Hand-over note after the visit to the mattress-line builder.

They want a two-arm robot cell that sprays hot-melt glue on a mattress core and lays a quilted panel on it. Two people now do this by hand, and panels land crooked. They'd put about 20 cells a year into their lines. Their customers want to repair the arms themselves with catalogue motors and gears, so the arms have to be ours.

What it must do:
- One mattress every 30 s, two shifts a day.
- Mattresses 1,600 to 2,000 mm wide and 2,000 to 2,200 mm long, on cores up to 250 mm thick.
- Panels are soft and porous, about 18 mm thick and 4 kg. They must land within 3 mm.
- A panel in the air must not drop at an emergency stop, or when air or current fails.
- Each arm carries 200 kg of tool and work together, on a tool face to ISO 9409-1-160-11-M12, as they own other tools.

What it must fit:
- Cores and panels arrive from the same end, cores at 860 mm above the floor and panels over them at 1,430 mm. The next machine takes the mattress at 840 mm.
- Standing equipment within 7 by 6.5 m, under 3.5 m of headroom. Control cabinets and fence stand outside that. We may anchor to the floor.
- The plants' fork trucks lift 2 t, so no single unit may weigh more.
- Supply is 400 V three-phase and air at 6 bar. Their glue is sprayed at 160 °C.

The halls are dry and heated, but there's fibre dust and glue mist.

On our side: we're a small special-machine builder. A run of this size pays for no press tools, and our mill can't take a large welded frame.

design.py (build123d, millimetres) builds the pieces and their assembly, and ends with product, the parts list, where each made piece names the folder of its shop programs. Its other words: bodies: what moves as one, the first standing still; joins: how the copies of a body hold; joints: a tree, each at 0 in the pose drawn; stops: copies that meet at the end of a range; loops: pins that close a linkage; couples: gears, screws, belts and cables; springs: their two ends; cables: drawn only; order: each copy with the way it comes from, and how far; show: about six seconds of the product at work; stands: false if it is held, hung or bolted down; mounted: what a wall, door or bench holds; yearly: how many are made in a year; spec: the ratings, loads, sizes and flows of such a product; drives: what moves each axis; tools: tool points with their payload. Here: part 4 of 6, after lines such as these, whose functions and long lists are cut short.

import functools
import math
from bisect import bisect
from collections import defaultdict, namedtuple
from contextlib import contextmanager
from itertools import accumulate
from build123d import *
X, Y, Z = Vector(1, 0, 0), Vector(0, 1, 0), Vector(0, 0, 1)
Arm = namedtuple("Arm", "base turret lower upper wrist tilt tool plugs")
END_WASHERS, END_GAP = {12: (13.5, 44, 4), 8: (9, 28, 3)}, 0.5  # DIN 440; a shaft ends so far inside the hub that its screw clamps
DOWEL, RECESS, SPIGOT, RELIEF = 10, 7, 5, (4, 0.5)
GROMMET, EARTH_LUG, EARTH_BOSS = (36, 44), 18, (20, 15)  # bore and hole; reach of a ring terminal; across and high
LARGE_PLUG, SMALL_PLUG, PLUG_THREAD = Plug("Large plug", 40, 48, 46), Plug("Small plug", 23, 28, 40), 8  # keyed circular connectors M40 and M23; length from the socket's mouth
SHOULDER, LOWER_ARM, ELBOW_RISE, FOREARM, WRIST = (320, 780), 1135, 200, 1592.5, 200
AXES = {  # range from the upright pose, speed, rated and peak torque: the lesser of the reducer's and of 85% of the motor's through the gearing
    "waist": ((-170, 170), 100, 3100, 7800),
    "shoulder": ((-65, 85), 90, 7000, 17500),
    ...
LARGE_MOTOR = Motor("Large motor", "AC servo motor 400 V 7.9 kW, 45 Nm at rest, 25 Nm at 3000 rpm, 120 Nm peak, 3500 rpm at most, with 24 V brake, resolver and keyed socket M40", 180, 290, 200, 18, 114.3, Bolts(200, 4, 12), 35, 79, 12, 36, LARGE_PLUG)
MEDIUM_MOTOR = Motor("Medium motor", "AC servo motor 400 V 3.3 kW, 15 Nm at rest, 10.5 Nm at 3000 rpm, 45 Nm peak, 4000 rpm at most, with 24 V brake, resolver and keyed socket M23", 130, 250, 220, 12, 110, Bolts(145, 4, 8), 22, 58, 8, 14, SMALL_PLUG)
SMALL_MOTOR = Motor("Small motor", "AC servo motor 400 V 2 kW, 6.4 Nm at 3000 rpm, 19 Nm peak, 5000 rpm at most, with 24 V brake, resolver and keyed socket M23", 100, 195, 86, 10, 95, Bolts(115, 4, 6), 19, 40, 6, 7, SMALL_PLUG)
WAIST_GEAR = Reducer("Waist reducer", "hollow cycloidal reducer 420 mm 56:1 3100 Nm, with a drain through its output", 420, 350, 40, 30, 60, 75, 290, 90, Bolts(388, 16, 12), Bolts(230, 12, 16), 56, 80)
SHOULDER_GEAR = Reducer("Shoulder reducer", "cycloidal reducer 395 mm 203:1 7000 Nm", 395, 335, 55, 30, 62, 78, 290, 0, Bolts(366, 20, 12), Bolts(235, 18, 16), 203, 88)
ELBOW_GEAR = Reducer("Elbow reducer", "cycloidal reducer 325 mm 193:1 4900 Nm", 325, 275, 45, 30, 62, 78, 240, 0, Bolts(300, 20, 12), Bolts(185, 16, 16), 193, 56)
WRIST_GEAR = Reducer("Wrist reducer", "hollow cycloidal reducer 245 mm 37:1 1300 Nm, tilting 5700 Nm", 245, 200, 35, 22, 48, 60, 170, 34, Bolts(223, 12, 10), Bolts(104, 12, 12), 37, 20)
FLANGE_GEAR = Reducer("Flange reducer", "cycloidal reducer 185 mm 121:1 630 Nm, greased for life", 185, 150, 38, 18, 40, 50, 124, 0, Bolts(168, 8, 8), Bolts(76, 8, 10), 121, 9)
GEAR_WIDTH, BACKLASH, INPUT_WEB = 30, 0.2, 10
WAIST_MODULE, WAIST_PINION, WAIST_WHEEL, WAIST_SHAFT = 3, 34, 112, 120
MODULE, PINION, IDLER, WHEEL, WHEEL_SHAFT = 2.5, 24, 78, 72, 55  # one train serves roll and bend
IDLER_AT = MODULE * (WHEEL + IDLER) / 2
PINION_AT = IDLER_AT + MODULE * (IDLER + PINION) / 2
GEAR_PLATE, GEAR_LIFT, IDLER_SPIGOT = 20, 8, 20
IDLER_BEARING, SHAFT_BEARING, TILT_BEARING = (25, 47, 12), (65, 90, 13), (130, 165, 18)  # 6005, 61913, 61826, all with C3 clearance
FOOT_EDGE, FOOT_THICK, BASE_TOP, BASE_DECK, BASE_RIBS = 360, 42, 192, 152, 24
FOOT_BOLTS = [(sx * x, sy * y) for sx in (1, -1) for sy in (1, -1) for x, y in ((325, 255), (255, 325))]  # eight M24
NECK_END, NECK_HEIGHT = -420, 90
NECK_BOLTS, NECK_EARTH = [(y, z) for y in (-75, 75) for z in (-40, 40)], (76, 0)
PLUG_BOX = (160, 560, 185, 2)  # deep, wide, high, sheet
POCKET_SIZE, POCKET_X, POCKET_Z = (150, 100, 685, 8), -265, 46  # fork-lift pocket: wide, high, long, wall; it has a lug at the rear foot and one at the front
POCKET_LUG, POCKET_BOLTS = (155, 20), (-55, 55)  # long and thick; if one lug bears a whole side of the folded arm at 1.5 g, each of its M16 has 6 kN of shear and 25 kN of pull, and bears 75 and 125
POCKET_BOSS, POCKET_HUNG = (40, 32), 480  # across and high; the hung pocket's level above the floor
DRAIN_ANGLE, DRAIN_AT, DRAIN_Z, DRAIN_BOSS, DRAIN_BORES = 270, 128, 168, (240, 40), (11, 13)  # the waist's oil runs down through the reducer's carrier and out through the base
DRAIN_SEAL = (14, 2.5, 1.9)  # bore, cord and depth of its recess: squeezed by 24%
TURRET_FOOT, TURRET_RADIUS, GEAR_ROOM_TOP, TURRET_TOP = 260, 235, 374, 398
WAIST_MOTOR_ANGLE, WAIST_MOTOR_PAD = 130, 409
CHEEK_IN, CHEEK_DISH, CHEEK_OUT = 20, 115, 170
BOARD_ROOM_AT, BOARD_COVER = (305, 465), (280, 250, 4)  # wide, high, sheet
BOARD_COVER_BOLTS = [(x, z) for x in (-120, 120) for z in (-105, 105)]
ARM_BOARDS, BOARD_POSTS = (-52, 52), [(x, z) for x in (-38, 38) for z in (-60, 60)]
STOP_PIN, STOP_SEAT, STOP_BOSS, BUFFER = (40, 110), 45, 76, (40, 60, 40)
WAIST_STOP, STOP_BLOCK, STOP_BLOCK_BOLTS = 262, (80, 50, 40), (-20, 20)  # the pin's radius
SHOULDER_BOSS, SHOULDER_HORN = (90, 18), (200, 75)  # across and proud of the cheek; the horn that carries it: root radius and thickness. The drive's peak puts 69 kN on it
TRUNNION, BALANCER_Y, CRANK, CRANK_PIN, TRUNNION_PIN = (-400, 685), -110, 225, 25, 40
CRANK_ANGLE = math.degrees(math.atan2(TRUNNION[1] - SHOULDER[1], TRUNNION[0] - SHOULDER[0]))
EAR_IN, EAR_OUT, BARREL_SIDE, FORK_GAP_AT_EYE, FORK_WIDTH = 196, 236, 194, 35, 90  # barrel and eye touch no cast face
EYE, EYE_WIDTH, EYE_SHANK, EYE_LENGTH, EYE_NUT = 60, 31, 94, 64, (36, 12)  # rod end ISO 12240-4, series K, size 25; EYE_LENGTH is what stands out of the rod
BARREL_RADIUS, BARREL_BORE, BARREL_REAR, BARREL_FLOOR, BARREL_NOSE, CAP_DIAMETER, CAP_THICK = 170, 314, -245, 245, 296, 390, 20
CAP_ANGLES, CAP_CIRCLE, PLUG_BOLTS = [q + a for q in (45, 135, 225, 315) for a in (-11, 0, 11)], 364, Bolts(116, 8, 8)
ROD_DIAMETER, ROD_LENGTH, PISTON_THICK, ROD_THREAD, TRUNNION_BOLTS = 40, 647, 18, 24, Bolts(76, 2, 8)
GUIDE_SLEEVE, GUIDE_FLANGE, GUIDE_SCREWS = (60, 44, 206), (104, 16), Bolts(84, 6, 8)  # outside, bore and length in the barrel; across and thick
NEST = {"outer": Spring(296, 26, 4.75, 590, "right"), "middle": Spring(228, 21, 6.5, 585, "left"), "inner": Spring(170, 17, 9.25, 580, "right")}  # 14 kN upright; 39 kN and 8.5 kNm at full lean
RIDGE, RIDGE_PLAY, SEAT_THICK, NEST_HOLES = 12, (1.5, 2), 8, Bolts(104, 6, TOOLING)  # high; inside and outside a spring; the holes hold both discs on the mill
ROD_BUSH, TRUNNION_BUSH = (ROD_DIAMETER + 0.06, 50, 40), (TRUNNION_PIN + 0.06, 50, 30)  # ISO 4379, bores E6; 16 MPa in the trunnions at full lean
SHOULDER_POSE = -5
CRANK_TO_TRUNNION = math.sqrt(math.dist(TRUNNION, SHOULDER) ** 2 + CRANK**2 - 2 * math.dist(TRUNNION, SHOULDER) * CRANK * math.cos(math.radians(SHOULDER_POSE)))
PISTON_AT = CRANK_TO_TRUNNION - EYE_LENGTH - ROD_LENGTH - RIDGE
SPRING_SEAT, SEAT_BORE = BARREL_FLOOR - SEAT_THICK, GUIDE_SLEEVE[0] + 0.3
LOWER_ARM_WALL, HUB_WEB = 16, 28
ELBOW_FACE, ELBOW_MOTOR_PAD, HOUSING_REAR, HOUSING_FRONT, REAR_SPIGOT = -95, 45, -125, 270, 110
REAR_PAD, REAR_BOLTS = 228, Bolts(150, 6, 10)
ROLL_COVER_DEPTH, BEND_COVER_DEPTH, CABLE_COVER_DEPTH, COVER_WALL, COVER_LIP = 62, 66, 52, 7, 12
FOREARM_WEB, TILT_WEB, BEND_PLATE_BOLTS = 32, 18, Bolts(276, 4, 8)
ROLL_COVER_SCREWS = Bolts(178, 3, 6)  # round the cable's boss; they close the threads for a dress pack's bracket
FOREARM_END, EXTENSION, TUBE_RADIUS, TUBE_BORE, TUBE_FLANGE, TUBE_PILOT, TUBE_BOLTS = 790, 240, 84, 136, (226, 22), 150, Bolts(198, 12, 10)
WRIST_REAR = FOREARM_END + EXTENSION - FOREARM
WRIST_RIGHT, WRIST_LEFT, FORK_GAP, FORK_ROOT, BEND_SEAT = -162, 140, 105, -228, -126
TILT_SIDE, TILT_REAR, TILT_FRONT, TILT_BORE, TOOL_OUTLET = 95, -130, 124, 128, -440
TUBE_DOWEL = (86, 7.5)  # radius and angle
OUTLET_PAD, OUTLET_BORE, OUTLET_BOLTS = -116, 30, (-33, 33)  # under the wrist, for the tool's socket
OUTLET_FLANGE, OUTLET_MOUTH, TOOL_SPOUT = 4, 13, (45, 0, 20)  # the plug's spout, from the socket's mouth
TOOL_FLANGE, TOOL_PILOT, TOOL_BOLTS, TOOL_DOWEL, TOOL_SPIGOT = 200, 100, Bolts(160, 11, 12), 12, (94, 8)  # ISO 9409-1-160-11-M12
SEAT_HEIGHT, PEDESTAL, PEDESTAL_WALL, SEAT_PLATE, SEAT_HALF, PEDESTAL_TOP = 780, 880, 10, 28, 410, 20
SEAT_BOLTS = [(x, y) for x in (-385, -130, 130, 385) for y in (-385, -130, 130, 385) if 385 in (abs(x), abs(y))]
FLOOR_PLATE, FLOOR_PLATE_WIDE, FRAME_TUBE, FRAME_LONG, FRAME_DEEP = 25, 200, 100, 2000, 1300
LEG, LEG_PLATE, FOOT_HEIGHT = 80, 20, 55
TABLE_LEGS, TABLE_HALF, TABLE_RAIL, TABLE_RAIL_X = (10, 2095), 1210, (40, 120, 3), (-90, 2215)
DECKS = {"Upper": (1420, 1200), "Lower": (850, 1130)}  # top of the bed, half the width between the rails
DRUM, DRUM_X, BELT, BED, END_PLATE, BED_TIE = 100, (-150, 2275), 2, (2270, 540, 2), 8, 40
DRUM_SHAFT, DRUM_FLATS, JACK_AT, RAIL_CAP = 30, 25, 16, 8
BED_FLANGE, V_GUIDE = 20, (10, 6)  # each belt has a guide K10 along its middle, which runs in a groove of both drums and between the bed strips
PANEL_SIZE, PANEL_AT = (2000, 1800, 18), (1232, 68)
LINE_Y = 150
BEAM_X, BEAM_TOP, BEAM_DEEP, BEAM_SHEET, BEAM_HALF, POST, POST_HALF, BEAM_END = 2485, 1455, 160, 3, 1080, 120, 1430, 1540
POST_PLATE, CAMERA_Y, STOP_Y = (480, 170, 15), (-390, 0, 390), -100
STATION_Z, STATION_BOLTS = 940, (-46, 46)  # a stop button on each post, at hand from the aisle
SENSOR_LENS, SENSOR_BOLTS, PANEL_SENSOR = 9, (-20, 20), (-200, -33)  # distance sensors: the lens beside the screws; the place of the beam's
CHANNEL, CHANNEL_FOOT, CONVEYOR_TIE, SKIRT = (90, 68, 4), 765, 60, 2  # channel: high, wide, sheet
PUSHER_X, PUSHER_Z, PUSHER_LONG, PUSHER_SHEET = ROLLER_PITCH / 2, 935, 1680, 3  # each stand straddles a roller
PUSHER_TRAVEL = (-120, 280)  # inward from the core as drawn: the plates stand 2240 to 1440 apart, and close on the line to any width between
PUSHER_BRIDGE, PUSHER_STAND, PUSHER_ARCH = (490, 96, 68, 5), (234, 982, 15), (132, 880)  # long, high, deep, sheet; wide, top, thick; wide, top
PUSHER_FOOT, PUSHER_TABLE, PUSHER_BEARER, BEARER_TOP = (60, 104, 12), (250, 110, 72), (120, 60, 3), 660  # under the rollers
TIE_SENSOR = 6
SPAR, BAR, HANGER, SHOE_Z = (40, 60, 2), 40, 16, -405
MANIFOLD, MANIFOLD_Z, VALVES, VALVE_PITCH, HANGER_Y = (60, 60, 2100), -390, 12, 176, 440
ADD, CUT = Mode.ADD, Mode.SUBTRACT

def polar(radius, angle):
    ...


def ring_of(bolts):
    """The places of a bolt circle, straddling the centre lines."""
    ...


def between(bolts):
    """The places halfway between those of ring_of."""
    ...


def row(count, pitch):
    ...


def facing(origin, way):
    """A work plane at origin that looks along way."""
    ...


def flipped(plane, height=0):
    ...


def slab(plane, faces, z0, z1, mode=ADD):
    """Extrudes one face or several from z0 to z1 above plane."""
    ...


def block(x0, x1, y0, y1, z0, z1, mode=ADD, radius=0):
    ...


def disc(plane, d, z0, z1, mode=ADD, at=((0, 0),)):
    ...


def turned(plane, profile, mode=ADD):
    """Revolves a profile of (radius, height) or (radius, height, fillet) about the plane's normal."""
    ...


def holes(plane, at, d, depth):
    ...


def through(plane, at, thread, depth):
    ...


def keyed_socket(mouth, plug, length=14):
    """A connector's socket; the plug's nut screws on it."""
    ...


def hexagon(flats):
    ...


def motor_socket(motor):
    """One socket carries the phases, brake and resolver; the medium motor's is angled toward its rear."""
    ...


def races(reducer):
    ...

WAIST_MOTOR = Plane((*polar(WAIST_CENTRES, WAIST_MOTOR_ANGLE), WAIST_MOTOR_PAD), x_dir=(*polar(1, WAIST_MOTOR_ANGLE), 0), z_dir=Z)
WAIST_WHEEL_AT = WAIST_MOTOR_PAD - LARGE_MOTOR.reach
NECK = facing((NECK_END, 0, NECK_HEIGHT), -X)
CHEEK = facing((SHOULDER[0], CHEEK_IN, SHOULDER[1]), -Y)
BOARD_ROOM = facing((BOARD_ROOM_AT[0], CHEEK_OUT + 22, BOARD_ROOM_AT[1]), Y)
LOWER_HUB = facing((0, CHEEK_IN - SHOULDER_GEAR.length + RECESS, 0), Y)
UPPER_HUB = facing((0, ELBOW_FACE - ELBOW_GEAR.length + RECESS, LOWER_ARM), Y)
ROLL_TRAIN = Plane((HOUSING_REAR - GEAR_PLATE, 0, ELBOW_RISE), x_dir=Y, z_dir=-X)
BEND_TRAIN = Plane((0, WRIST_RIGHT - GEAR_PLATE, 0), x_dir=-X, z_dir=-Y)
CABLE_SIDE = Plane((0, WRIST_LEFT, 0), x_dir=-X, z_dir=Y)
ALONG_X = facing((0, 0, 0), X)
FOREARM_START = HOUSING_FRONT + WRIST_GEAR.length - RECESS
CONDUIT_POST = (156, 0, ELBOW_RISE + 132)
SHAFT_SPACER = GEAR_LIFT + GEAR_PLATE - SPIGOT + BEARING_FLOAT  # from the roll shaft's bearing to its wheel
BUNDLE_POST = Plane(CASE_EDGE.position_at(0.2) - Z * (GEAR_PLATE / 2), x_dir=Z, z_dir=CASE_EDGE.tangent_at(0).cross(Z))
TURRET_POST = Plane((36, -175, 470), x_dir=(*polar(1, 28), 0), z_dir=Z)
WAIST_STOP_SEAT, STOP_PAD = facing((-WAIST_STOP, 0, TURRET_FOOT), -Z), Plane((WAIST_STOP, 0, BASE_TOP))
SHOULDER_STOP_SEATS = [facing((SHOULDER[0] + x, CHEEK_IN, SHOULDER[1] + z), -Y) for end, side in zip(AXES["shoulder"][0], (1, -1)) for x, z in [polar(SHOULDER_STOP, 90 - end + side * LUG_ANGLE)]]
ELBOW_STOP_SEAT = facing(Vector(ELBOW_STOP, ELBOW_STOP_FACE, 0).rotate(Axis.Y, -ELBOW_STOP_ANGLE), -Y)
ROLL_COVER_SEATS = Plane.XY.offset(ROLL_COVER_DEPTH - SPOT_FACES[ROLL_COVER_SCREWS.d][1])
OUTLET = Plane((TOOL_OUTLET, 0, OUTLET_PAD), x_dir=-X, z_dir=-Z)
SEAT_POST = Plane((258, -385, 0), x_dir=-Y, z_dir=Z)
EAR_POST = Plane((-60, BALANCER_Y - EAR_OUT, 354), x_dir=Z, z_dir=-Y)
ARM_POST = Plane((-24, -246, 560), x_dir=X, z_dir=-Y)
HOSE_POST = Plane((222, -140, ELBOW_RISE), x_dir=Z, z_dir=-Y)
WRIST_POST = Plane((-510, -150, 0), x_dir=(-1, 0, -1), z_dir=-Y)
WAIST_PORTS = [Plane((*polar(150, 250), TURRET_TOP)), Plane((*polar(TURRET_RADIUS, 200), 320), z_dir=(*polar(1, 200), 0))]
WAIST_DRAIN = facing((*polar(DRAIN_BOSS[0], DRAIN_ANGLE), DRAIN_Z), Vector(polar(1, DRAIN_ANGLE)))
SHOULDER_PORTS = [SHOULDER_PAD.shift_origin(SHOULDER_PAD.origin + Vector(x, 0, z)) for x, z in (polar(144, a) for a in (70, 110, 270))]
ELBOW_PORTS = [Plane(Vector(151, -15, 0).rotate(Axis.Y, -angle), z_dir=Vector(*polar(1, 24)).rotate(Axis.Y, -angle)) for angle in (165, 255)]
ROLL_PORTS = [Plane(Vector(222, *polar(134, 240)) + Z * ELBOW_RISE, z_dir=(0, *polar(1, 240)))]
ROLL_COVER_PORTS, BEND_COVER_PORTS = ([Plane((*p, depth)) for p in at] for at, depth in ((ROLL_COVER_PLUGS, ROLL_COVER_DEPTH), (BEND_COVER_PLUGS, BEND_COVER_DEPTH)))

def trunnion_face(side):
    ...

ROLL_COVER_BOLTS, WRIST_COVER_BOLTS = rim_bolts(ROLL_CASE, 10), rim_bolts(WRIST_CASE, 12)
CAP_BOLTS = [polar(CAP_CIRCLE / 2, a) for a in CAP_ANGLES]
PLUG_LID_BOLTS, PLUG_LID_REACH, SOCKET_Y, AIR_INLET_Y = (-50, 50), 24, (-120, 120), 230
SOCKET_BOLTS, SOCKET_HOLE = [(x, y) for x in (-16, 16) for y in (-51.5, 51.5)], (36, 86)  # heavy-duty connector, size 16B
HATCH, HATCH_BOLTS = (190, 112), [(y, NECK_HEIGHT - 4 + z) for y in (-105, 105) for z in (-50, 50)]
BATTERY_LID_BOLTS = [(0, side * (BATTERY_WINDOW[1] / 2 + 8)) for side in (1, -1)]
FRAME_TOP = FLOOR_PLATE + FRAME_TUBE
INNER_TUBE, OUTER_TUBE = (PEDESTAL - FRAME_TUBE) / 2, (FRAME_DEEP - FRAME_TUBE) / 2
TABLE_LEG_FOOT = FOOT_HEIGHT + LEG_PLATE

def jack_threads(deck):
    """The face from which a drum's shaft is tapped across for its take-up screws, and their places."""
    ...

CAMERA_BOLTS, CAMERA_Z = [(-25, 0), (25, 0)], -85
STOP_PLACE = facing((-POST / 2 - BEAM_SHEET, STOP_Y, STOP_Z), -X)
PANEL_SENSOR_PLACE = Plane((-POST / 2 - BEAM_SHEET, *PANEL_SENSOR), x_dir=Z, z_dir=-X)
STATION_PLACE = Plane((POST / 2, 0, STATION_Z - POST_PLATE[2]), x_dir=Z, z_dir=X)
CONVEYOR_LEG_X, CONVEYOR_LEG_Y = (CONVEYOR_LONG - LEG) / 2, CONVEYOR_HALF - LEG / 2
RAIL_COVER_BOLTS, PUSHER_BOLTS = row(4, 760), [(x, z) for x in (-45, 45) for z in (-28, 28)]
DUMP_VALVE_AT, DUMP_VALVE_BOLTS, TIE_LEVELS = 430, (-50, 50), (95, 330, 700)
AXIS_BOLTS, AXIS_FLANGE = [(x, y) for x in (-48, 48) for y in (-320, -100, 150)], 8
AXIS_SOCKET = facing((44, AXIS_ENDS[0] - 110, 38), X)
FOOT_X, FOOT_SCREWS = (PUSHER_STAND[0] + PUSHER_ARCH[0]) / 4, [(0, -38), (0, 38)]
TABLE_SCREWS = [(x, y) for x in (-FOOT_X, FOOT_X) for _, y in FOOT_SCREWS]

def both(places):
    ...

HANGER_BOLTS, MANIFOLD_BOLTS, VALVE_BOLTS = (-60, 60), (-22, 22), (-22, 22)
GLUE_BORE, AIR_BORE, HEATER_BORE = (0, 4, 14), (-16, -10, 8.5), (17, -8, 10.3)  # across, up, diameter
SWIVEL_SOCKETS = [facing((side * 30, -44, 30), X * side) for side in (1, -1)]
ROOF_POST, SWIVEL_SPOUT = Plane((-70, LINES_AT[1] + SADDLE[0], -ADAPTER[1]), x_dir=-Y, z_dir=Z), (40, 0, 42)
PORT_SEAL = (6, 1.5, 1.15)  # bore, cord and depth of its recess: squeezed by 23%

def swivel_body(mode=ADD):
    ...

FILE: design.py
def make_swivel_jacket():
    """The hose's lead feeds the swivel's heater through one socket, and the riser's through the other."""
    with BuildPart() as jacket:
        turned(Plane.XY, [(0, 10), (26, 10), (26, SWIVEL_SPOUT[2] + 20, 6), (0, SWIVEL_SPOUT[2] + 20)])
        block(-16, 16, -60, -18, 15, 45, radius=3)
        for mouth in SWIVEL_SOCKETS:
            keyed_socket(mouth, SMALL_PLUG)
        swivel_body(CUT)
    return jacket.part


def make_stud_sensor(d, thread, flats, high):
    """Screwed into the manifold at z = 0; its lead leaves along z"""
    with BuildPart() as sensor:
        disc(Plane.XY, d, -thread, 0)
        slab(Plane.XY, hexagon(flats), 0, 5)
        disc(Plane.XY, flats - 2, 5, high)
    return sensor.part


def make_heater():
    with BuildPart() as heater:
        disc(Plane.XY, 10, 20 - MANIFOLD[2], 0)
        disc(Plane.XY, 12, -15, 0)
        slab(Plane.XY, hexagon(14), 0, 8)
    return heater.part


def make_spray_valve():
    with BuildPart() as valve:
        block(-26, 26, -30, 30, -10, 0, radius=3)
        block(-26, 26, -15, 15, -72, -10, radius=3)
        turned(Plane.XY, [(0, -72), (11, -72), (11, -88), (3, -100), (0, -100)])
        disc(facing((26, 0, -42), X), 26, 0, 40)  # the pilot valve that lifts its needle
        through(Plane.XY, [(0, b) for b in VALVE_BOLTS], 5, 10)
        holes(Plane.XY, [(GLUE_BORE[0], 0)], 2, 100)
        holes(Plane.XY, [(AIR_BORE[0], 0)], 3, 42)
        holes(Plane.XY, [(GLUE_BORE[0], 0), (AIR_BORE[0], 0)], PORT_SEAL[0] + 2 * PORT_SEAL[1], PORT_SEAL[2])
    return valve.part


# ======================================================================== Layout: each copy is placed once, in the order of assembly
PLACES, BODIES, SCREWS, SOCKETS = defaultdict(list), defaultdict(list), {}, {}
JOINS, JOINTS, DRIVES, COUPLES, LOOPS, SPRINGS, CABLES, TOOLS, MOUNTED, STOPS = ([] for _ in range(10))
STEPS = [[]]
AIR_TUBE, EARTH_WIRE = "light grey plastic", "#9bb020 plastic"
FEED_TUBES = (-BAR / 2 - 6, -BAR / 2 - 15)  # along each bar: one drives the needles out, the other draws them back
STANDARDS = {"Cap screw": "ISO4762", "Button screw": "ISO7380", "Hex bolt": "ISO4017"}


def spot(x=0, y=0, z=0, up=Z, along=None):
    """A place whose z points along up."""
    return Plane((x, y, z), x_dir=along or facing((0, 0, 0), up).x_dir, z_dir=up).location


def listed(vector):
    return [round(v, 4) for v in vector]


class Link:
    """A body, and a frame in which its pieces are placed."""

    def __init__(self, body, frame=Location()):
        self.body, self.frame = body, frame

    def at(self, place):
        return Link(self.body, self.frame * (place.location if isinstance(place, Plane) else place))

    def point(self, *p):
        return listed((self.frame * Location(Vector(*p))).position)

    def way(self, v):
        return listed(Vector(self.point(Vector(v).normalized())) - self.frame.position)

    def carries(self, name, place=Location(), axis=Z, kind="hinge", **words):
        """The body that moves on this one, about or along axis through place."""
        here = self.at(place)
        JOINTS.append({"name": name, "type": kind, "on": self.body, "moves": name, "at": here.point(0, 0, 0), "axis": here.way(axis), **words})
        return Link(name, here.frame)

    def copy(self, piece, *places):
        names = []
        for place in places or [Location()]:
            PLACES[piece].append(self.at(place).frame)
            names.append(f"{piece}-{len(PLACES[piece])}")
        BODIES[self.body] += names
        return names

    def step(self, names, way=Z, travel=300, **words):
        STEPS[-1].append({"put": names, **(words or {"from": self.way(way), "travel": travel})})
        return names

    def put(self, piece, *places, way=Z, travel=300):
        return self.step(self.copy(piece, *places), way, travel)

    def screw(self, kind, d, length, plane, points, travel=0, sideways=None):
        """Screws that bear on plane; where something stands far over them, each comes from its own side."""
        piece, here = f"{kind} M{d}x{length}", self.at(plane)
        SCREWS[piece] = {"bought": f"{STANDARDS[kind]} M{d}x{length}"}
        if not sideways:
            return here.put(piece, *(Pos(x, y) for x, y in points), travel=travel or length + 2)
        for x, y in points:
            here.step(here.copy(piece, Pos(x, y)), path=here.moves(Z * (length + 2), sideways(x, y)))

    def moves(self, *moves):
        return [listed(Vector(self.point(move)) - self.frame.position) for move in moves]

    def via(self, *p):
        return [self.body, self.point(*p)]

    def run(self, *points):
        """Corners of a cable."""
        return [self.via(*p) for p in points]


@contextmanager
def aside(name, link, way=Z, travel=300):
    """What is put meanwhile is built on the bench, and then comes in as one."""
    STEPS.append([])
    yield
    steps = STEPS.pop()
    STEPS[-1].append({"group": name, "steps": steps})
    link.step(["@" + name], way, travel)


def outward(x, y):
    return Vector(x, y).normalized() * 400


def join(how, these, those):
    JOINS.extend([a, b, how] for a in these for b in those)


def join_each(how, these, those):
    JOINS.extend([a, b, how] for a, b in zip(these, those))


def cable(d, *corners, finish="black rubber"):
    """A cable in straight runs from corner to corner, each corner bent as widely as its runs allow."""
    points = [Vector(p) for _, p in corners]
    runs = [b - a for a, b in zip(points, points[1:])]
    turns = [0, *(math.tan(math.radians(a.get_angle(b)) / 2) for a, b in zip(runs, runs[1:])), 0]
    room = [run.length / max(a + b, 1e-6) for run, a, b in zip(runs, turns, turns[1:])]
    way = [(corners[0][0], points[0], runs[0])]
    for k in range(1, len(runs)):
        back = turns[k] * min(room[k - 1], room[k], 8 * d)
        for run, sign in ((runs[k - 1], -1), (runs[k], 1)):
            place = points[k] + run.normalized() * (sign * back)
            way += [(corners[k][0], place, run)] if min((place - way[-1][1]).length, (place - points[-1]).length) > d / 2 else []
    way.append((corners[-1][0], points[-1], runs[-1]))
    CABLES.append({"d": d, "finish": finish, "through": [[body, listed(p), listed(run.normalized())] for body, p, run in way]})


def placed(piece, shape):
    return [place * shape for place in PLACES[piece]]


def earth(link, plane, travel=15):
    """A ring terminal under a screw of its own; gives the last two corners of its wire."""
    here = link.at(plane)
    here.put("Ring terminal", travel=travel)
    here.screw("Cap screw", 6, 12, Plane.XY.offset(1), [(0, 0)], travel=travel)
    return here.run((EARTH_LUG + 22, 0, 3), (EARTH_LUG, 0, 3))


def plug_ports(link, planes):
    for plane in planes:
        link.at(plane).put("Oil plug", Pos(0, 0, -1), travel=15)


def clamp_conduit(link, post, piece="Conduit clamp"):
    link.at(post).put(piece, travel=20)
    link.screw("Cap screw", 8, 20, post.offset(6), [(0, 0)])


def plug_in(plug, socket, travel=PLUG_THREAD + 4):
    """Gives the place where its lead leaves the plug."""
    socket.put(plug.name, travel=travel)
    return socket.at(Pos(0, 0, plug.length))


def rivet_nuts(link, points, wall):
    join("crimp", link.put("Rivet nut", *(Pos(x, y) for x, y in points), travel=15), wall)


def fit_sensor(place, wall):
    points = [(0, y) for y in SENSOR_BOLTS]
    rivet_nuts(place, points, wall)
    place.put("Work sensor", travel=20)
    place.screw("Cap screw", 5, 16, Plane.XY.offset(5), points)


def fit_stop_pin(link, plane, casting, buffered=True):
    """Gives the copy that the other link meets."""
    pin = link.at(plane).put("Stop pin", Pos(0, 0, -STOP_SEAT), travel=STOP_SEAT + SHOULDER_BOSS[1] + 5)
    join("press", pin, casting)
    if not buffered:
        return pin
    buffer = link.at(plane).put("Buffer", Pos(0, 0, STOP_PIN[1] - STOP_SEAT - BUFFER[2]), travel=BUFFER[2] + 5)
    join("press", buffer, pin)
    return buffer


def clinch(link, wall, points, shell):
    """Clinch nuts on the face of a wall."""
    join("press", link.at(wall).put("Clinch nut", *(Pos(x, y) for x, y in points), travel=10), shell)


def motor_unit(motor, fixed, rotor, clock):
    """The copies of one motor, case and rotor first; clock turns its socket about the shaft."""
    fixed = fixed.at(Rot(0, 0, clock))
    SOCKETS[rotor.body] = motor.plug, fixed.at(motor_socket(motor))
    return fixed.copy(f"{motor.name} case") + rotor.copy(f"{motor.name} rotor") + [n for part in ("stator", "brake", "resolver") for n in fixed.copy(f"{motor.name} {part}")]


def bolt_motor(motor, fixed, length):
    fixed.screw("Cap screw", motor.bolts.d, length, facing((0, 0, -motor.plate), -Z), ring_of(motor.bolts))


def reducer_unit(reducer, fixed, output):
    """The copies of one reducer, case and carrier first."""
    name = reducer.name
    return (fixed.copy(f"{name} case") + output.copy(f"{name} carrier") + fixed.copy(f"{name} bearing", *(Pos(0, 0, z) for z in races(reducer)))
            + fixed.copy(f"{name} seal", Pos(0, 0, reducer.body - 8)) + fixed.copy(f"{name} O-ring"))


def bolt_case(reducer, fixed, length, plane=None):
    fixed.screw("Cap screw", reducer.case_bolts.d, length, plane or Plane.XY.offset(reducer.rim), ring_of(reducer.case_bolts), travel=length + 50)


def bolt_hub(reducer, output, web, length, travel=0):
    output.screw("Cap screw", reducer.hub_bolts.d, length, Plane.XY.offset(reducer.length + web), ring_of(reducer.hub_bolts), travel=travel or length + 50)


def output_of(reducer, link, hub):
    return link.at(flipped(hub, reducer.length - RECESS))


def ball_bearing(name, outer, inner, way=Z):
    rings = outer.copy(f"{name} outer ring") + Link(inner.body, outer.frame).copy(f"{name} inner ring")
    return outer.step(rings, way, 60)


def drive(arm, axis, motor):
    _, speed, rated, peak = AXES[axis]
    DRIVES.append({"joint": f"{arm} {axis}", "by": motor[:2], "rated": rated, "peak": peak, "speed": speed, "brake": True})


def geared(follower, driver, ratio, between, **words):
    COUPLES.append({"follows": follower.body, "drive": driver.body, "ratio": ratio, "between": between, **words})


def fit_pinion(motor, rotor, piece, length):
    """On the bench, against the shoulder of the motor's shaft."""
    pinion = rotor.put(piece, Pos(0, 0, motor.reach - GEAR_WIDTH), travel=40)
    rotor.put(f"End washer {motor.end_screw}", Pos(0, 0, motor.reach), travel=10)
    rotor.screw("Cap screw", motor.end_screw, length, Plane.XY.offset(motor.reach + END_WASHERS[motor.end_screw][2]), [(0, 0)])
    return pinion


def spur_train(arm, axis, plate, shaft, shaft_copy):
    """Wheel and idler on a gear plate; the motor is fitted from behind it, with the pinion."""
    wheel = Link(shaft.body, plate.frame).put("Wheel", Pos(0, 0, GEAR_LIFT), travel=90)
    join("press", wheel, shaft_copy)
    Link(shaft.body, plate.frame).put("Circlip", Pos(0, 0, GEAR_LIFT + GEAR_WIDTH), travel=60)
    post = plate.at(Pos(IDLER_AT, 0, 0))
    post.put("Idler pin", travel=40)
    idler = post.carries(f"{arm} {axis} idler", Pos(0, 0, GEAR_LIFT))
    with aside(f"{arm} {axis} idler", post, travel=90):
        gear = idler.put("Idler", Rot(0, 0, 180 / IDLER))
        for z, way in ((0, -Z), (GEAR_WIDTH - IDLER_BEARING[2], Z)):
            join("press", ball_bearing("Idler bearing", idler.at(Pos(0, 0, z)), post, way)[:1], gear)
            if not z:
                post.put("Idler spacer", Pos(0, 0, GEAR_LIFT + IDLER_BEARING[2]), travel=30)
    post.put("Wide washer", Pos(0, 0, GEAR_LIFT + GEAR_WIDTH), travel=20)
    post.screw("Cap screw", 10, 60, Plane.XY.offset(GEAR_LIFT + GEAR_WIDTH + 2.5), [(0, 0)])
    geared(idler, shaft, WHEEL / IDLER, gear + wheel)
    return idler, gear


def train_motor(arm, axis, plate, clock):
    fixed = plate.at(Pos(PINION_AT, 0, -GEAR_PLATE))
    rotor = fixed.carries(f"{arm} {axis} rotor")
    with aside(f"{arm} {axis} motor", fixed, -Z, 80):
        motor = fixed.step(motor_unit(MEDIUM_MOTOR, fixed, rotor, clock))
        pinion = fit_pinion(MEDIUM_MOTOR, rotor, "Pinion", 20)
    bolt_motor(MEDIUM_MOTOR, fixed, 30)
    drive(arm, axis, motor)
    return rotor, pinion


def direct_motor(arm, axis, motor, case, motor_at, rotor, gear_piece, clock, length):
    """The input gear goes on the motor on the bench, and slides into the reducer with it; gives the gear's copy."""
    fixed = case.at(Pos(0, 0, -motor_at))
    shaft = Link(rotor.body, fixed.frame)
    with aside(f"{arm} {axis} motor", fixed, -Z, motor_at + 40):
        copies = fixed.step(motor_unit(motor, fixed, shaft, clock))
        gear = rotor.put(gear_piece, travel=GEAR_WIDTH + 10)
        shaft.screw("Cap screw", motor.end_screw, 25 if motor is SMALL_MOTOR else 30, Plane.XY.offset(motor.reach + INPUT_WEB), [(0, 0)], travel=motor_at)
    bolt_motor(motor, fixed, length)
    drive(arm, axis, copies)
    return gear


def build_pedestal(floor):
    plates = floor.put("End floor plate", *(Rot(0, 0, a) * Pos(0, FRAME_LONG / 2 - 10, 0) for a in (0, 180)))
    strips = floor.put("Long floor plate", *(Rot(0, 0, a) * Pos(0, OUTER_TUBE + 30, 0) for a in (90, 270)))
    level, half = FLOOR_PLATE + FRAME_TUBE / 2, FRAME_LONG / 2 - FRAME_TUBE
    ends = floor.put("Frame end tube", *(spot(-FRAME_DEEP / 2, s * (half + FRAME_TUBE / 2), level, X) for s in (1, -1)))
    outer = floor.put("Frame long tube", *(spot(s * OUTER_TUBE, -half, level, Y) for s in (-1, 1)))
    inner = floor.put("Frame long tube", *(spot(s * INNER_TUBE, -half, level, Y) for s in (-1, 1)))
    join_each("weld", ends + outer, plates + strips)
    join("weld", ends, outer + inner)
    for end, s in zip(ends, (1, -1)):
        join("weld", [floor.put("Frame cap", spot(t * FRAME_DEEP / 2, s * (half + FRAME_TUBE / 2), level, X * t), way=X * t, travel=20)[0] for t in (1, -1)], [end])
    face = PEDESTAL / 2 - 8
    spacers = [floor.put("Frame spacer", *(spot(s * (INNER_TUBE + FRAME_TUBE / 2), y, level, X * s) for y in (-INNER_TUBE, INNER_TUBE))) for s in (-1, 1)]
    walls = [floor.put("Pedestal wall", Rot(0, 0, a) * spot(0, -face, FRAME_TOP, -Y), travel=700)[0] for a in (270, 0, 90, 180)]
    join_each("weld", walls, walls[1:] + walls[:1])
    hooks = [spot(x, face, POCKET_HUNG + FOOT_THICK / 2, Y) for x in both([POCKET_X + b for b in POCKET_BOLTS])]
    join("weld", floor.put("Pocket boss", *hooks, way=Y, travel=20), walls[3:])
    for k, s in enumerate((-1, 1)):
        join("weld", spacers[k], [outer[k], inner[k]])
        sideways = floor.put("Gusset", *(spot(s * INNER_TUBE, t * face, FRAME_TOP, X * t, Y * t) for t in (-1, 1)))
        outward = floor.put("Gusset", *(spot(s * face, t * INNER_TUBE, FRAME_TOP, -Y * s, X * s) for t in (-1, 1)))
        join("weld", sideways + [walls[2 * k]], [inner[k]])
        join("weld", outward, [walls[2 * k]])
    join("weld", floor.put("Pedestal top", Pos(0, 0, SEAT_HEIGHT - SEAT_PLATE)), walls)
    floor.put("Seat plate", Pos(0, 0, SEAT_HEIGHT))
    floor.screw("Cap screw", 16, 50, Plane.XY.offset(SEAT_HEIGHT), SEAT_BOLTS)
    MOUNTED.extend(plates + strips)


def build_balancer(arm, turret, lower):
    """A press holds the springs while the cap is screwed on, and a jack screw in the plug's place while the eye is pinned; these tools are not among the steps"""
    crank_x, crank_z = polar(CRANK, CRANK_ANGLE)
    pin_at = Vector(lower.point(crank_x, BALANCER_Y, crank_z))
    centre = Vector(turret.point(TRUNNION[0], BALANCER_Y, TRUNNION[1]))
    tilt = math.degrees(math.asin((pin_at.Z - centre.Z) / CRANK_TO_TRUNNION))
    barrel = turret.carries(f"{arm} balancer", Pos(TRUNNION[0], BALANCER_Y, TRUNNION[1]) * Rot(0, -tilt, 0), Y, range=[-22, 17])
    rod = barrel.carries(f"{arm} balancer rod", axis=X, kind="slide", range=[-2, 240])
    cap = barrel.at(facing((BARREL_REAR, 0, 0), -X))
    with aside(f"{arm} balancer", turret, -X + Z * 0.15, 700):
        pot = barrel.put("Balancer barrel")
        nose = barrel.at(ALONG_X.offset(BARREL_NOSE))
        with aside(f"{arm} rod guide", nose, travel=GUIDE_SLEEVE[2] + 10):
            guide = nose.put("Rod guide")
            for z, way in ((GUIDE_FLANGE[1] - ROD_BUSH[2], Z), (-GUIDE_SLEEVE[2], -Z)):
                join("press", nose.put("Rod bush", Pos(0, 0, z), way=way, travel=50), guide)
        nose.screw("Cap screw", GUIDE_SCREWS.d, 30, Plane.XY.offset(GUIDE_FLANGE[1]), ring_of(GUIDE_SCREWS))
        barrel.put("Spring seat", spot(SPRING_SEAT, up=-X), way=-X, travel=520)
        for s in (1, -1):
            barrel.put("Thrust washer", spot(y=s * (BARREL_SIDE - TRUNNION_BUSH[2]), up=-Y * s), way=Y * s, travel=40)
            join("press", barrel.put("Trunnion bush", spot(y=s * BARREL_SIDE, up=-Y * s), way=Y * s, travel=40), pot)
        springs = [barrel.put(f"Balancer {name} spring", spot(PISTON_AT, up=X), way=-X, travel=520)[0] for name in NEST]
        with aside(f"{arm} piston", barrel, -X, 700):
            rod.put("Piston rod", spot(PISTON_AT + RIDGE, up=X))
            rod.put("Piston", spot(PISTON_AT, up=X), way=-X, travel=30)
            rod.screw("Hex bolt", ROD_THREAD, 65, facing((PISTON_AT - PISTON_THICK, 0, 0), -X), [(0, 0)])
        with aside(f"{arm} rod end", rod, X, 50):
            rod.put("Rod end", Pos(CRANK_TO_TRUNNION, 0, 0))
            rod.put("Thin nut M24 fine", spot(CRANK_TO_TRUNNION - EYE_LENGTH, up=X), way=-X, travel=50)
        cap.put("Balancer cap", travel=30)
        cap.screw("Cap screw", 10, 35, Plane.XY.offset(CAP_THICK), CAP_BOLTS)
        cap.put("Balancer plug", Pos(0, 0, CAP_THICK), travel=20)
        cap.screw("Cap screw", PLUG_BOLTS.d, 25, Plane.XY.offset(CAP_THICK + 10), ring_of(PLUG_BOLTS))
    SPRINGS.extend({"copy": spring, "from": rod.via(PISTON_AT, 0, 0), "to": barrel.via(SPRING_SEAT, 0, 0)} for spring in springs)
    LOOPS.append({"between": [rod.body, lower.body], "at": listed(pin_at), "axis": lower.way(Y)})
    for ear in (turret.at(trunnion_face(side)) for side in (1, -1)):
        ear.put("Trunnion pin", travel=80)
        ear.screw("Cap screw", TRUNNION_BOLTS.d, 25, Plane.XY.offset(12), ring_of(TRUNNION_BOLTS))
    head, tip = (lower.at(spot(crank_x, BALANCER_Y + side * FORK_WIDTH / 2, crank_z, Y * side)) for side in (-1, 1))
    head.put("Crank pin", travel=110)
    tip.put("Wide washer", travel=10)
    tip.screw("Cap screw", 10, 20, Plane.XY.offset(2.5), [(0, 0)])

def build_arm(arm, x, y, heading, droop, hose=False):
    """Builds one arm on its pedestal, and gives its links."""
    floor = Link("frame", Pos(x, y, 0) * Rot(0, 0, heading))
    build_pedestal(floor)
    pose = {"shoulder": SHOULDER_POSE, "elbow": droop - SHOULDER_POSE, "bend": 90 - droop}
    span = lambda axis: [end - pose.get(axis, 0) for end in AXES[axis][0]]
    pitched = lambda link, axis, at: link.carries(f"{arm} {axis}", at * Rot(0, pose[axis], 0), Y, range=span(axis))
    base = floor.at(Pos(0, 0, SEAT_HEIGHT))
    turret = base.carries(f"{arm} waist", range=span("waist"))
    lower = pitched(turret, "shoulder", Pos(SHOULDER[0], 0, SHOULDER[1]))
    upper = pitched(lower, "elbow", Pos(0, 0, LOWER_ARM))
    fore = upper.carries(f"{arm} roll", Pos(0, 0, ELBOW_RISE), X, range=span("roll"))
    wrist = fore.at(Pos(FOREARM, 0, 0))
    tilt = pitched(wrist, "bend", Location())
    flange = tilt.carries(f"{arm} turn", spot(WRIST, up=X), range=span("turn"))

    with aside(f"{arm} foot", base, travel=400):  # built upside down
        turret_copy = turret.put("Turret")
        plug_ports(turret, WAIST_PORTS + SHOULDER_PORTS)
        clamp_conduit(turret, TURRET_POST)
        waist_pin = fit_stop_pin(turret, WAIST_STOP_SEAT, turret_copy, buffered=False)
        join("press", turret.put("Waist seal", Pos(0, 0, GEAR_ROOM_TOP), way=-Z, travel=140), turret_copy)
        case, hub = turret.at(facing((0, 0, TURRET_FOOT), -Z)), output_of(WAIST_GEAR, base, Plane.XY.offset(BASE_TOP))
        shaft = turret.carries(f"{arm} waist input", Rot(0, 0, WAIST_MOTOR_ANGLE))
        with aside(f"{arm} waist reducer", turret, -Z, 200):
            unit = case.step(reducer_unit(WAIST_GEAR, case, hub) + hub.copy("Waist centre tube") + shaft.copy("Waist input shaft", spot(z=TURRET_FOOT, up=-Z)))
            wheel = shaft.put("Waist wheel", Pos(0, 0, WAIST_WHEEL_AT), travel=100)
            shaft.put("Waist circlip", Pos(0, 0, WAIST_WHEEL_AT + GEAR_WIDTH), travel=60)
        join("press", wheel, unit[-1:])
        geared(shaft, turret, WAIST_GEAR.ratio, [unit[-1], unit[1]], unit=True)
        bolt_case(WAIST_GEAR, case, 50)
        base.put("Drain seal", Pos(*polar(DRAIN_AT, DRAIN_ANGLE), BASE_TOP - RECESS + DRAIN_SEAL[2] / 2), way=-Z, travel=10)
        with aside(f"{arm} base", base, -Z, 60):
            base.put("Base")
            plug_ports(base, [WAIST_DRAIN])
            stop_block = base.at(STOP_PAD).put("Stop block", travel=20)
            base.screw("Cap screw", 16, 70, STOP_PAD.offset(STOP_BLOCK[2]), [(at, 0) for at in STOP_BLOCK_BOLTS])
        bolt_hub(WAIST_GEAR, hub, BASE_TOP - RECESS - BASE_DECK, 60)
    base.screw("Hex bolt", 24, 70, Plane.XY.offset(FOOT_THICK), FOOT_BOLTS, sideways=outward)
    fixed = turret.at(flipped(WAIST_MOTOR))
    rotor = fixed.carries(f"{arm} waist rotor", Rot(0, 0, 180 / WAIST_PINION))
    with aside(f"{arm} waist motor", turret, travel=110):
        motor = fixed.step(motor_unit(LARGE_MOTOR, fixed, rotor, 180))
        pinion = fit_pinion(LARGE_MOTOR, rotor, "Waist pinion", 25)
    bolt_motor(LARGE_MOTOR, fixed, 35)
    geared(rotor, shaft, WAIST_WHEEL / WAIST_PINION, pinion + wheel)
    drive(arm, "waist", motor)

    box = base.at(Pos(NECK_END - PLUG_BOX[0] / 2, 0, 4))
    with aside(f"{arm} plug box", box, -X, 30):
        shell = box.put("Plug box")
        back = box.put("Plug back", spot(2 * PLUG_BOX[3] - PLUG_BOX[0] / 2, up=X), way=-X, travel=20)
        join("weld", shell, back)
        for s in (1, -1):
            clinch(box, facing((0, s * (PLUG_BOX[1] / 2 - PLUG_BOX[3]), PLUG_BOX[2] - 11), Y * -s), [(at, 0) for at in PLUG_LID_BOLTS], shell)
        clinch(box, Plane((2 * PLUG_BOX[3] - PLUG_BOX[0] / 2, 0, 0), x_dir=Y, z_dir=X), HATCH_BOLTS, back)
        box.put("Air inlet", spot(0, AIR_INLET_Y, 0, -Z), way=-Z, travel=20)
        box.put("Thin nut M16 fine", Pos(0, AIR_INLET_Y, PLUG_BOX[3]), travel=20)
    inside = NECK.offset(PLUG_BOX[3])
    base.screw("Cap screw", 8, 16, inside, NECK_BOLTS, travel=PLUG_BOX[0] + 20)
    lug = earth(base, inside.shift_origin(inside.from_local_coords((*NECK_EARTH, 0))), travel=PLUG_BOX[0] + 20)
    hatch = box.at(Plane((PLUG_BOX[3] - PLUG_BOX[0] / 2, 0, 0), x_dir=-Y, z_dir=-X))
    hatch.put("Hatch cover", travel=20)
    hatch.screw("Button screw", 4, 8, Plane.XY.offset(PLUG_BOX[3]), HATCH_BOLTS)
    cable(4, *box.run((10, SOCKET_Y[1] + 30, 14), (10, SOCKET_Y[1] + 30, NECK_HEIGHT - 4)), *lug, finish=EARTH_WIRE)
    for at in SOCKET_Y:
        box.put("Socket", Pos(0, at, 0), way=-Z, travel=30)
        box.screw("Cap screw", 4, 10, Plane((0, at, PLUG_BOX[3])), SOCKET_BOLTS)
    box.put("Plug lid", spot(-PLUG_LID_REACH / 2, 0, PLUG_BOX[2] + 4, -Z), travel=30)
    for s in (1, -1):
        box.screw("Button screw", 4, 8, facing((0, s * (PLUG_BOX[1] / 2 + PLUG_BOX[3]), PLUG_BOX[2] - 11), Y * s), [(at, 0) for at in PLUG_LID_BOLTS])
    (wide, high, long, _), thick = POCKET_SIZE, POCKET_LUG[1]
    hung = floor.at(spot(0, PEDESTAL / 2 - 8 + POCKET_BOSS[1], POCKET_HUNG, Y, -X))  # where a pocket is kept after the lift
    with aside(f"{arm} pocket", hung, travel=30):
        lugs = hung.put("Pocket lug", *(Pos(at, 0) for at in both([POCKET_X])))
        join("weld", lugs, hung.put("Fork pocket", spot(-long / 2, POCKET_Z + high / 2, thick + wide / 2, X, Z), travel=20))
    hung.screw("Cap screw", 16, 50, Plane.XY.offset(thick), [(at, FOOT_THICK / 2) for at in both([POCKET_X + b for b in POCKET_BOLTS])], travel=wide + 60)

    panel_at = turret.at(BOARD_ROOM)
    with aside(f"{arm} boards", panel_at, travel=60):
        panel_at.put("Board cover")
        cards = [panel_at.at(spot(at, 0, 0, -Z)) for at in ARM_BOARDS]
        cards[0].put("Measuring board", travel=20)
        cards[1].put("Brake board", travel=20)
        battery, buttons = (panel_at.at(Pos(at, 0, BOARD_COVER[2])) for at in ARM_BOARDS)
        battery.screw("Button screw", 4, 12, Plane.XY, BOARD_POSTS)
        battery.put("Battery lid", travel=10)
        battery.screw("Button screw", 4, 6, Plane.XY.offset(2), BATTERY_LID_BOLTS)
        buttons.put("Button guard", travel=10)
        buttons.screw("Button screw", 4, 16, Plane.XY.offset(BOARD_COVER[2]), BOARD_POSTS)
    panel_at.screw("Button screw", 6, 16, Plane.XY.offset(BOARD_COVER[2]), BOARD_COVER_BOLTS)

    case, hub = turret.at(CHEEK), output_of(SHOULDER_GEAR, lower, LOWER_HUB)
    rotor = case.carries(f"{arm} shoulder rotor")
    unit = case.step(reducer_unit(SHOULDER_GEAR, case, hub), travel=110)
    bolt_case(SHOULDER_GEAR, case, 50)
    gear = direct_motor(arm, "shoulder", LARGE_MOTOR, case, CHEEK_DISH - CHEEK_IN, rotor, "Shoulder input gear", 180, 35)
    geared(rotor, lower, SHOULDER_GEAR.ratio, gear + unit[1:2], unit=True)
    shoulder_buffers = [fit_stop_pin(turret, plane, turret_copy) for plane in SHOULDER_STOP_SEATS]
    lower_copy = lower.put("Lower arm", way=-Y, travel=60)
    bolt_hub(SHOULDER_GEAR, hub, HUB_WEB, 55)
    build_balancer(arm, turret, lower)

    case, hub = upper.at(facing((0, ELBOW_FACE, 0), -Y)), output_of(ELBOW_GEAR, lower, UPPER_HUB)
    rotor = case.carries(f"{arm} elbow rotor")
    with aside(f"{arm} elbow", upper, Y, 60):
        housing = upper.put("Arm housing")
        plug_ports(upper, ELBOW_PORTS + ROLL_PORTS)
        elbow_buffer = fit_stop_pin(upper, ELBOW_STOP_SEAT, housing)
        unit = case.step(reducer_unit(ELBOW_GEAR, case, hub), travel=180)
        bolt_case(ELBOW_GEAR, case, 50)
    bolt_hub(ELBOW_GEAR, hub, HUB_WEB, 55)
    gear = direct_motor(arm, "elbow", LARGE_MOTOR, case, ELBOW_MOTOR_PAD - ELBOW_FACE, rotor, "Elbow input gear", 0, 35)
    geared(rotor, upper, ELBOW_GEAR.ratio, gear + unit[1:2], unit=True)
    clamp_conduit(upper, facing(CONDUIT_POST, Z))
    for axis, stops, struck in (("waist", [waist_pin] * 2, stop_block), ("shoulder", shoulder_buffers, lower_copy), ("elbow", [elbow_buffer] * 2, lower_copy)):
        STOPS.extend({"joint": f"{arm} {axis}", "at": end, "between": stop + struck} for end, stop in zip(span(axis), stops))

    case, hub = upper.at(facing((HOUSING_FRONT, 0, ELBOW_RISE), X)), output_of(WRIST_GEAR, fore, facing((FOREARM_START, 0, 0), -X))
    plate = upper.at(ROLL_TRAIN)
    shaft = plate.carries(f"{arm} roll input", axis=-Z)
    unit = case.step(reducer_unit(WRIST_GEAR, case, hub) + hub.copy("Roll centre tube") + shaft.copy("Roll input shaft", spot(z=HOUSING_REAR - GEAR_PLATE - HOUSING_FRONT, up=-Z)), travel=540)
    geared(shaft, fore, WRIST_GEAR.ratio, [unit[-1], unit[1]], unit=True)
    bolt_case(WRIST_GEAR, case, 40)
    join("press", ball_bearing("Shaft bearing", plate.at(Pos(0, 0, GEAR_LIFT - SHAFT_SPACER - SHAFT_BEARING[2])), shaft)[1:], unit[-1:])
    shaft.put("Shaft spacer", Pos(0, 0, GEAR_LIFT - SHAFT_SPACER), travel=70)
    plate.put("Roll plate", travel=110)
    plate.screw("Cap screw", REAR_BOLTS.d, 25, Plane.XY.offset(-11), ring_of(REAR_BOLTS))
    idler, gear = spur_train(arm, "roll", plate, shaft, unit[-1:])
    rotor, pinion = train_motor(arm, "roll", plate, 90)
    geared(rotor, idler, -IDLER / PINION, pinion + gear)
    with aside(f"{arm} roll cover", plate, travel=100):
        cover = plate.put("Roll cover")
        join("press", plate.put("Roll seal", Pos(0, 0, ROLL_COVER_DEPTH - COVER_WALL - 3), way=-Z, travel=20), cover)
    plate.screw("Cap screw", 6, 25, Plane.XY.offset(COVER_LIP), ROLL_COVER_BOLTS)
    plug_ports(plate, ROLL_COVER_PORTS)
    plate.screw("Button screw", ROLL_COVER_SCREWS.d, 10, ROLL_COVER_SEATS, between(ROLL_COVER_SCREWS))
    clamp_conduit(plate, BUNDLE_POST, "Tool conduit clamp")

    fore.put("Forearm", way=X, travel=40)
    bolt_hub(WRIST_GEAR, hub, FOREARM_WEB, 50)
    with aside(f"{arm} wrist", fore, X, 30):
        for link, piece, rear in ((wrist, "Wrist housing", WRIST_REAR), (fore.at(Pos(FOREARM_END, 0, 0)), "Extension", 0)):
            casting = link.put(piece, way=-X, travel=30)
            join("press", link.put("Dowel", spot(rear + 12, *polar(*TUBE_DOWEL), -X), way=-X, travel=30), casting)
        wrist.screw("Cap screw", TUBE_BOLTS.d, 40, facing((WRIST_REAR - TUBE_FLANGE[1], 0, 0), -X), ring_of(TUBE_BOLTS), sideways=outward)
    fore.screw("Cap screw", TUBE_BOLTS.d, 40, facing((FOREARM_END - TUBE_FLANGE[1], 0, 0), -X), between(TUBE_BOLTS), sideways=outward)
    wrist.at(OUTLET).put("Tool socket", travel=30)
    wrist.screw("Cap screw", 5, 12, OUTLET.offset(OUTLET_FLANGE), [(0, y) for y in OUTLET_BOLTS])
    tilt_copy = tilt.step(tilt.copy("Tilt housing"), X, 350)
    case, hub = wrist.at(facing((0, BEND_SEAT - WRIST_GEAR.rim, 0), Y)), output_of(WRIST_GEAR, tilt, facing((0, -TILT_SIDE, 0), -Y))
    plate = wrist.at(BEND_TRAIN)
    shaft = plate.carries(f"{arm} bend input", axis=-Z)
    unit = case.step(reducer_unit(WRIST_GEAR, case, hub) + shaft.copy("Bend input shaft", spot(z=WRIST_RIGHT - GEAR_PLATE - BEND_SEAT + WRIST_GEAR.rim, up=-Z)), -Z, 100)
    geared(shaft, tilt, WRIST_GEAR.ratio, [unit[-1], unit[1]], unit=True)
    bolt_case(WRIST_GEAR, case, 40, facing((0, 0, 0), -Z))
    bolt_hub(WRIST_GEAR, hub, TILT_WEB, 35, travel=260)
    rings = ball_bearing("Tilt bearing", wrist.at(CABLE_SIDE.offset(-TILT_BEARING[2])), tilt)
    trunnion = tilt.put("Tilt trunnion", spot(up=Y), way=Y, travel=80)
    join_each("press", rings[1:] + trunnion, trunnion + tilt_copy)
    with aside(f"{arm} bend plate", plate, travel=270):
        plate.put("Bend plate")
        rotor, pinion = train_motor(arm, "bend", plate, 0)
    plate.screw("Cap screw", BEND_PLATE_BOLTS.d, 25, Plane.XY.offset(-9), ring_of(BEND_PLATE_BOLTS))
    idler, gear = spur_train(arm, "bend", plate, shaft, unit[-1:])
    geared(rotor, idler, -IDLER / PINION, pinion + gear)
    plate.put("Bend cover", travel=70)
    plate.screw("Cap screw", 6, 45, Plane.XY.offset(COVER_LIP), WRIST_COVER_BOLTS)
    plug_ports(plate, BEND_COVER_PORTS)

    case, hub = tilt.at(ALONG_X.offset(TILT_FRONT)), flange.at(Pos(0, 0, TILT_FRONT - WRIST))
    rotor = case.carries(f"{arm} turn rotor")
    with aside(f"{arm} flange drive", case, travel=250):
        unit = case.step(reducer_unit(FLANGE_GEAR, case, hub))
        gear = direct_motor(arm, "turn", SMALL_MOTOR, case, FLANGE_GEAR.back, rotor, "Flange input gear", 0, 20)
    geared(rotor, flange, FLANGE_GEAR.ratio, gear + unit[1:2], unit=True)
    bolt_case(FLANGE_GEAR, case, 30)
    flange_copy = flange.put("Tool flange", travel=30)
    bolt_hub(FLANGE_GEAR, hub, 12, 30)
    join("press", flange.put("Tool dowel", Pos(TOOL_BOLTS.circle / 2, 0, -12), travel=30), flange_copy)
    plugs = {axis: plug_in(*SOCKETS[f"{arm} {axis} rotor"]) for axis in AXES}  # the wrist's two are reached from the cable cover's side
    side = wrist.at(CABLE_SIDE)
    side.put("Cable cover", travel=30)
    side.screw("Cap screw", 6, 25, Plane.XY.offset(COVER_LIP), WRIST_COVER_BOLTS)
    if hose:
        for link, post in ((base, SEAT_POST), (turret, EAR_POST), (lower, ARM_POST), (wrist, WRIST_POST)):
            clamp_conduit(link, post, "Hose clamp")
        post = upper.at(HOSE_POST)
        post.step(post.copy("Coupling jacket") + post.copy("Hose coupling"), travel=20)
        post.screw("Cap screw", 8, 20, Plane.XY.offset(6), [(0, 0)])
    TOOLS.append({"on": flange_copy[0], "at": flange.point(0, 0, 0), "payload_kg": 200})
    return Arm(base, turret, lower, upper, wrist, tilt, flange.at(spot(up=-Z)), plugs)


def foot_plates(link, plate, z, places):
    return link.put(plate, *(Pos(x, y, z) for x, y in places), way=-Z, travel=20)


def screw_in_feet(link, foot, nut, z, places):
    link.put(nut, *(spot(x, y, z, -Z) for x, y in places), way=-Z, travel=10)
    MOUNTED.extend(link.put(foot, *(Pos(x, y, 0) for x, y in places), way=-Z, travel=70))  # these only stand on the floor, held by their frame's weight


def earth_frame(link, plane, tube):
    join("weld", link.at(plane).put("Earth boss", travel=20), tube)
    return earth(link, plane.offset(EARTH_BOSS[1]))


def build_table(floor):
    places = [(x, s * TABLE_HALF) for s in (1, -1) for x in TABLE_LEGS]
    with aside("table", floor):
        legs = floor.put("Table leg", *(Pos(x, y, TABLE_LEG_FOOT) * Rot(0, 0, 180 * (y > 0)) for x, y in places))
        plates = foot_plates(floor, "Leg plate", FOOT_HEIGHT, places)
        caps = floor.put("Leg plate", *(Pos(x, y, DECKS["Upper"][0] - TABLE_RAIL[1] - LEG_PLATE) for x, y in places), travel=20)
        join_each("weld", plates + caps, legs + legs)
        for deck, bearers in (("Lower", legs), ("Upper", caps)):
            top, half = DECKS[deck]
            rails = floor.put("Table rail", *(spot(TABLE_RAIL_X[0], s * (half + TABLE_RAIL[0] / 2), top - TABLE_RAIL[1] / 2, X) for s in (1, -1)), way=-X, travel=2400)
            for k, s in enumerate((1, -1)):
                join("weld", rails[k:k + 1], bearers[2 * k:2 * k + 2])
                outer, ends = s * (half + TABLE_RAIL[0]), zip(TABLE_RAIL_X, (-X, X))
                join("weld", [floor.put("Rail cap", spot(x, outer - s * TABLE_RAIL[0] / 2, top - TABLE_RAIL[1] / 2, way), way=way, travel=20)[0] for x, way in ends], rails[k:k + 1])
                join("weld", floor.put("End plate", *(spot(x, outer, top - DRUM / 2, Y * s, X * t) for x, t in zip(DRUM_X, (1, -1))), way=Y * s, travel=20), rails[k:k + 1])
            middle = sum(DRUM_X) / 2
            ties = floor.put(f"{deck} tie", *(spot(middle + x, -half, top - BED_FLANGE - BED_TIE / 2, Y) for x in row(5, 550)), travel=80)
            join("weld", ties, rails)
            join("weld", floor.put("Bed strip", *(Pos(middle, y, top) for y in row(4, half / 2)), travel=60), ties[::2])
        screw_in_feet(floor, "Levelling foot", "Thin nut M16", FOOT_HEIGHT, places)
    lug = earth_frame(floor, Plane((TABLE_LEGS[1] + LEG / 2, TABLE_HALF, 160), x_dir=-Z, z_dir=X), legs[1:2])
    for deck, (top, half) in DECKS.items():
        drums = []
        for x, kind, out in zip(DRUM_X, ("tail drum", "drum motor"), (-X, X)):
            shaft = floor.at(spot(x, 0, top - DRUM / 2, Y))
            drum = shaft.carries(f"{deck} {kind}".lower())
            drums.append((drum, floor.step(shaft.copy(f"{deck} {kind} shaft") + drum.copy(f"{deck} {kind}"), out, 110)))
            cap = abs(x - TABLE_RAIL_X[out.X > 0]) - RAIL_CAP
            shaft.screw("Hex bolt", 10, 90, facing(out * (90 - cap), out), jack_threads(deck)[1])  # take-up screws
            for end in (shaft.at(facing((0, 0, s * (half + TABLE_RAIL[0] + END_PLATE)), Z * s)) for s in (1, -1)):
                end.put("Drum washer", travel=10)
                end.screw("Cap screw", 12, 25, Plane.XY.offset(3), [(0, 0)])
        belt = floor.step(floor.copy(f"{deck} belt", Pos(0, 0, top - DRUM / 2)), in_place="wound")  # spliced in place
        (tail, tail_copies), (head, head_copies) = drums
        COUPLES.append({"follows": tail.body, "drive": head.body, "between": [tail_copies[1], head_copies[1]], "belt": belt[0]})
        DRIVES.append({"joint": head.body, "by": head_copies, "rated": 45, "peak": 90, "speed": 370})
        if deck == "Upper":
            floor.carries("panel", Pos(*PANEL_AT, top + BELT), kind="slide", range=[0, 50], loose=True).put("Quilted panel", travel=50)  # the work only lies there
    return lug


def build_beam(floor):
    middle = floor.at(Pos(BEAM_X, LINE_Y, 0))
    top, cheeks = middle.at(Pos(0, 0, BEAM_TOP)), []
    for s in (1, -1):
        end, foot = middle.at(Rot(0, 0, 90 - 90 * s)), middle.at(Pos(0, s * POST_HALF, POST_PLATE[2]))
        plate, post = end.put("Post plate", Pos(0, POST_HALF, 0)), foot.put("Post", travel=40)
        join("weld", post + end.put("Gusset", *(spot(t * POST / 2, POST_HALF, POST_PLATE[2], -Y * t, X * t) for t in (1, -1)), travel=40), plate)
        station, points = foot.at(STATION_PLACE), [(z, 0) for z in STATION_BOLTS]
        rivet_nuts(station, points, post)
        station.put("Stop station", travel=10)
        station.screw("Cap screw", 5, 16, Plane.XY.offset(5), points)
        pair = [end.put("Beam cheek", spot(t * (POST + BEAM_SHEET) / 2, up=X), way=X * t, travel=20)[0] for t in (1, -1)]
        join("weld", pair, post + end.put("Beam cap", spot(up=X), way=Y + Z, travel=100))
        cheeks += pair
        MOUNTED.extend(plate)
    beam = top.put("Beam", travel=200)
    side = top.put("Beam side", way=-X, travel=20)
    join("weld", beam, cheeks + side)
    fit_sensor(top.at(PANEL_SENSOR_PLACE), side)
    for piece, y in zip(("Camera", "Line laser", "Camera"), CAMERA_Y):
        top.put(piece, Pos(POST / 2, y, CAMERA_Z), way=-Z, travel=160)
        top.screw("Button screw", 5, 10, facing((POST / 2 + BEAM_SHEET, y, CAMERA_Z), X), CAMERA_BOLTS)
    button = top.at(STOP_PLACE)
    button.put("Stop button", travel=60)
    button.put("Stop button nut", Pos(0, 0, -BEAM_SHEET - 6), way=-Z, travel=50)


def tie_sensor(end):
    """Looks up just outside the end rollers, at the conveyor's entry or its far end."""
    return Pos(end * CONVEYOR_LEG_X + TIE_SENSOR, 0, TIE_LEVELS[-1] + CONVEYOR_TIE / 2)


def fit_pusher_axis(name, place):
    """Gives its carriage, and the end of its motor's plug."""
    carriage = place.carries(name, axis=-Y, kind="slide", range=list(PUSHER_TRAVEL))
    copies = place.step(place.copy("Pusher axis") + carriage.copy("Pusher carriage"), travel=200)
    place.screw("Cap screw", 5, 20, Plane.XY.offset(AXIS_FLANGE), AXIS_BOLTS)
    DRIVES.append({"joint": name, "by": copies, "rated": 600, "peak": 750, "speed": 200})
    return carriage, plug_in(SMALL_PLUG, place.at(AXIS_SOCKET))


def build_pusher(carriage):
    """Its stand goes down between the rollers."""
    table, face = carriage.at(Pos(0, 0, PUSHER_TABLE[2])), carriage.at(spot(z=PUSHER_Z - BEARER_TOP, up=-Y))
    with aside(f"{carriage.body} stand", table, travel=150):
        join("weld", table.put("Pusher foot", *(Pos(x, 0) for x in (-FOOT_X, FOOT_X))), face.put("Pusher stand", way=Y, travel=20))
    table.screw("Cap screw", 8, 25, Plane.XY.offset(PUSHER_FOOT[2]), TABLE_SCREWS, travel=120)
    with aside(f"{carriage.body} plate", face, travel=40):
        web = face.at(Pos(0, 0, PUSHER_STAND[2] / 2))
        join("weld", web.put("Pusher plate", Pos(0, 0, PUSHER_BRIDGE[2] + PUSHER_SHEET)), web.put("Pusher bridge", way=-Z, travel=40))
    face.screw("Cap screw", 6, 25, facing((0, 0, -PUSHER_STAND[2] / 2), -Z), PUSHER_BOLTS)
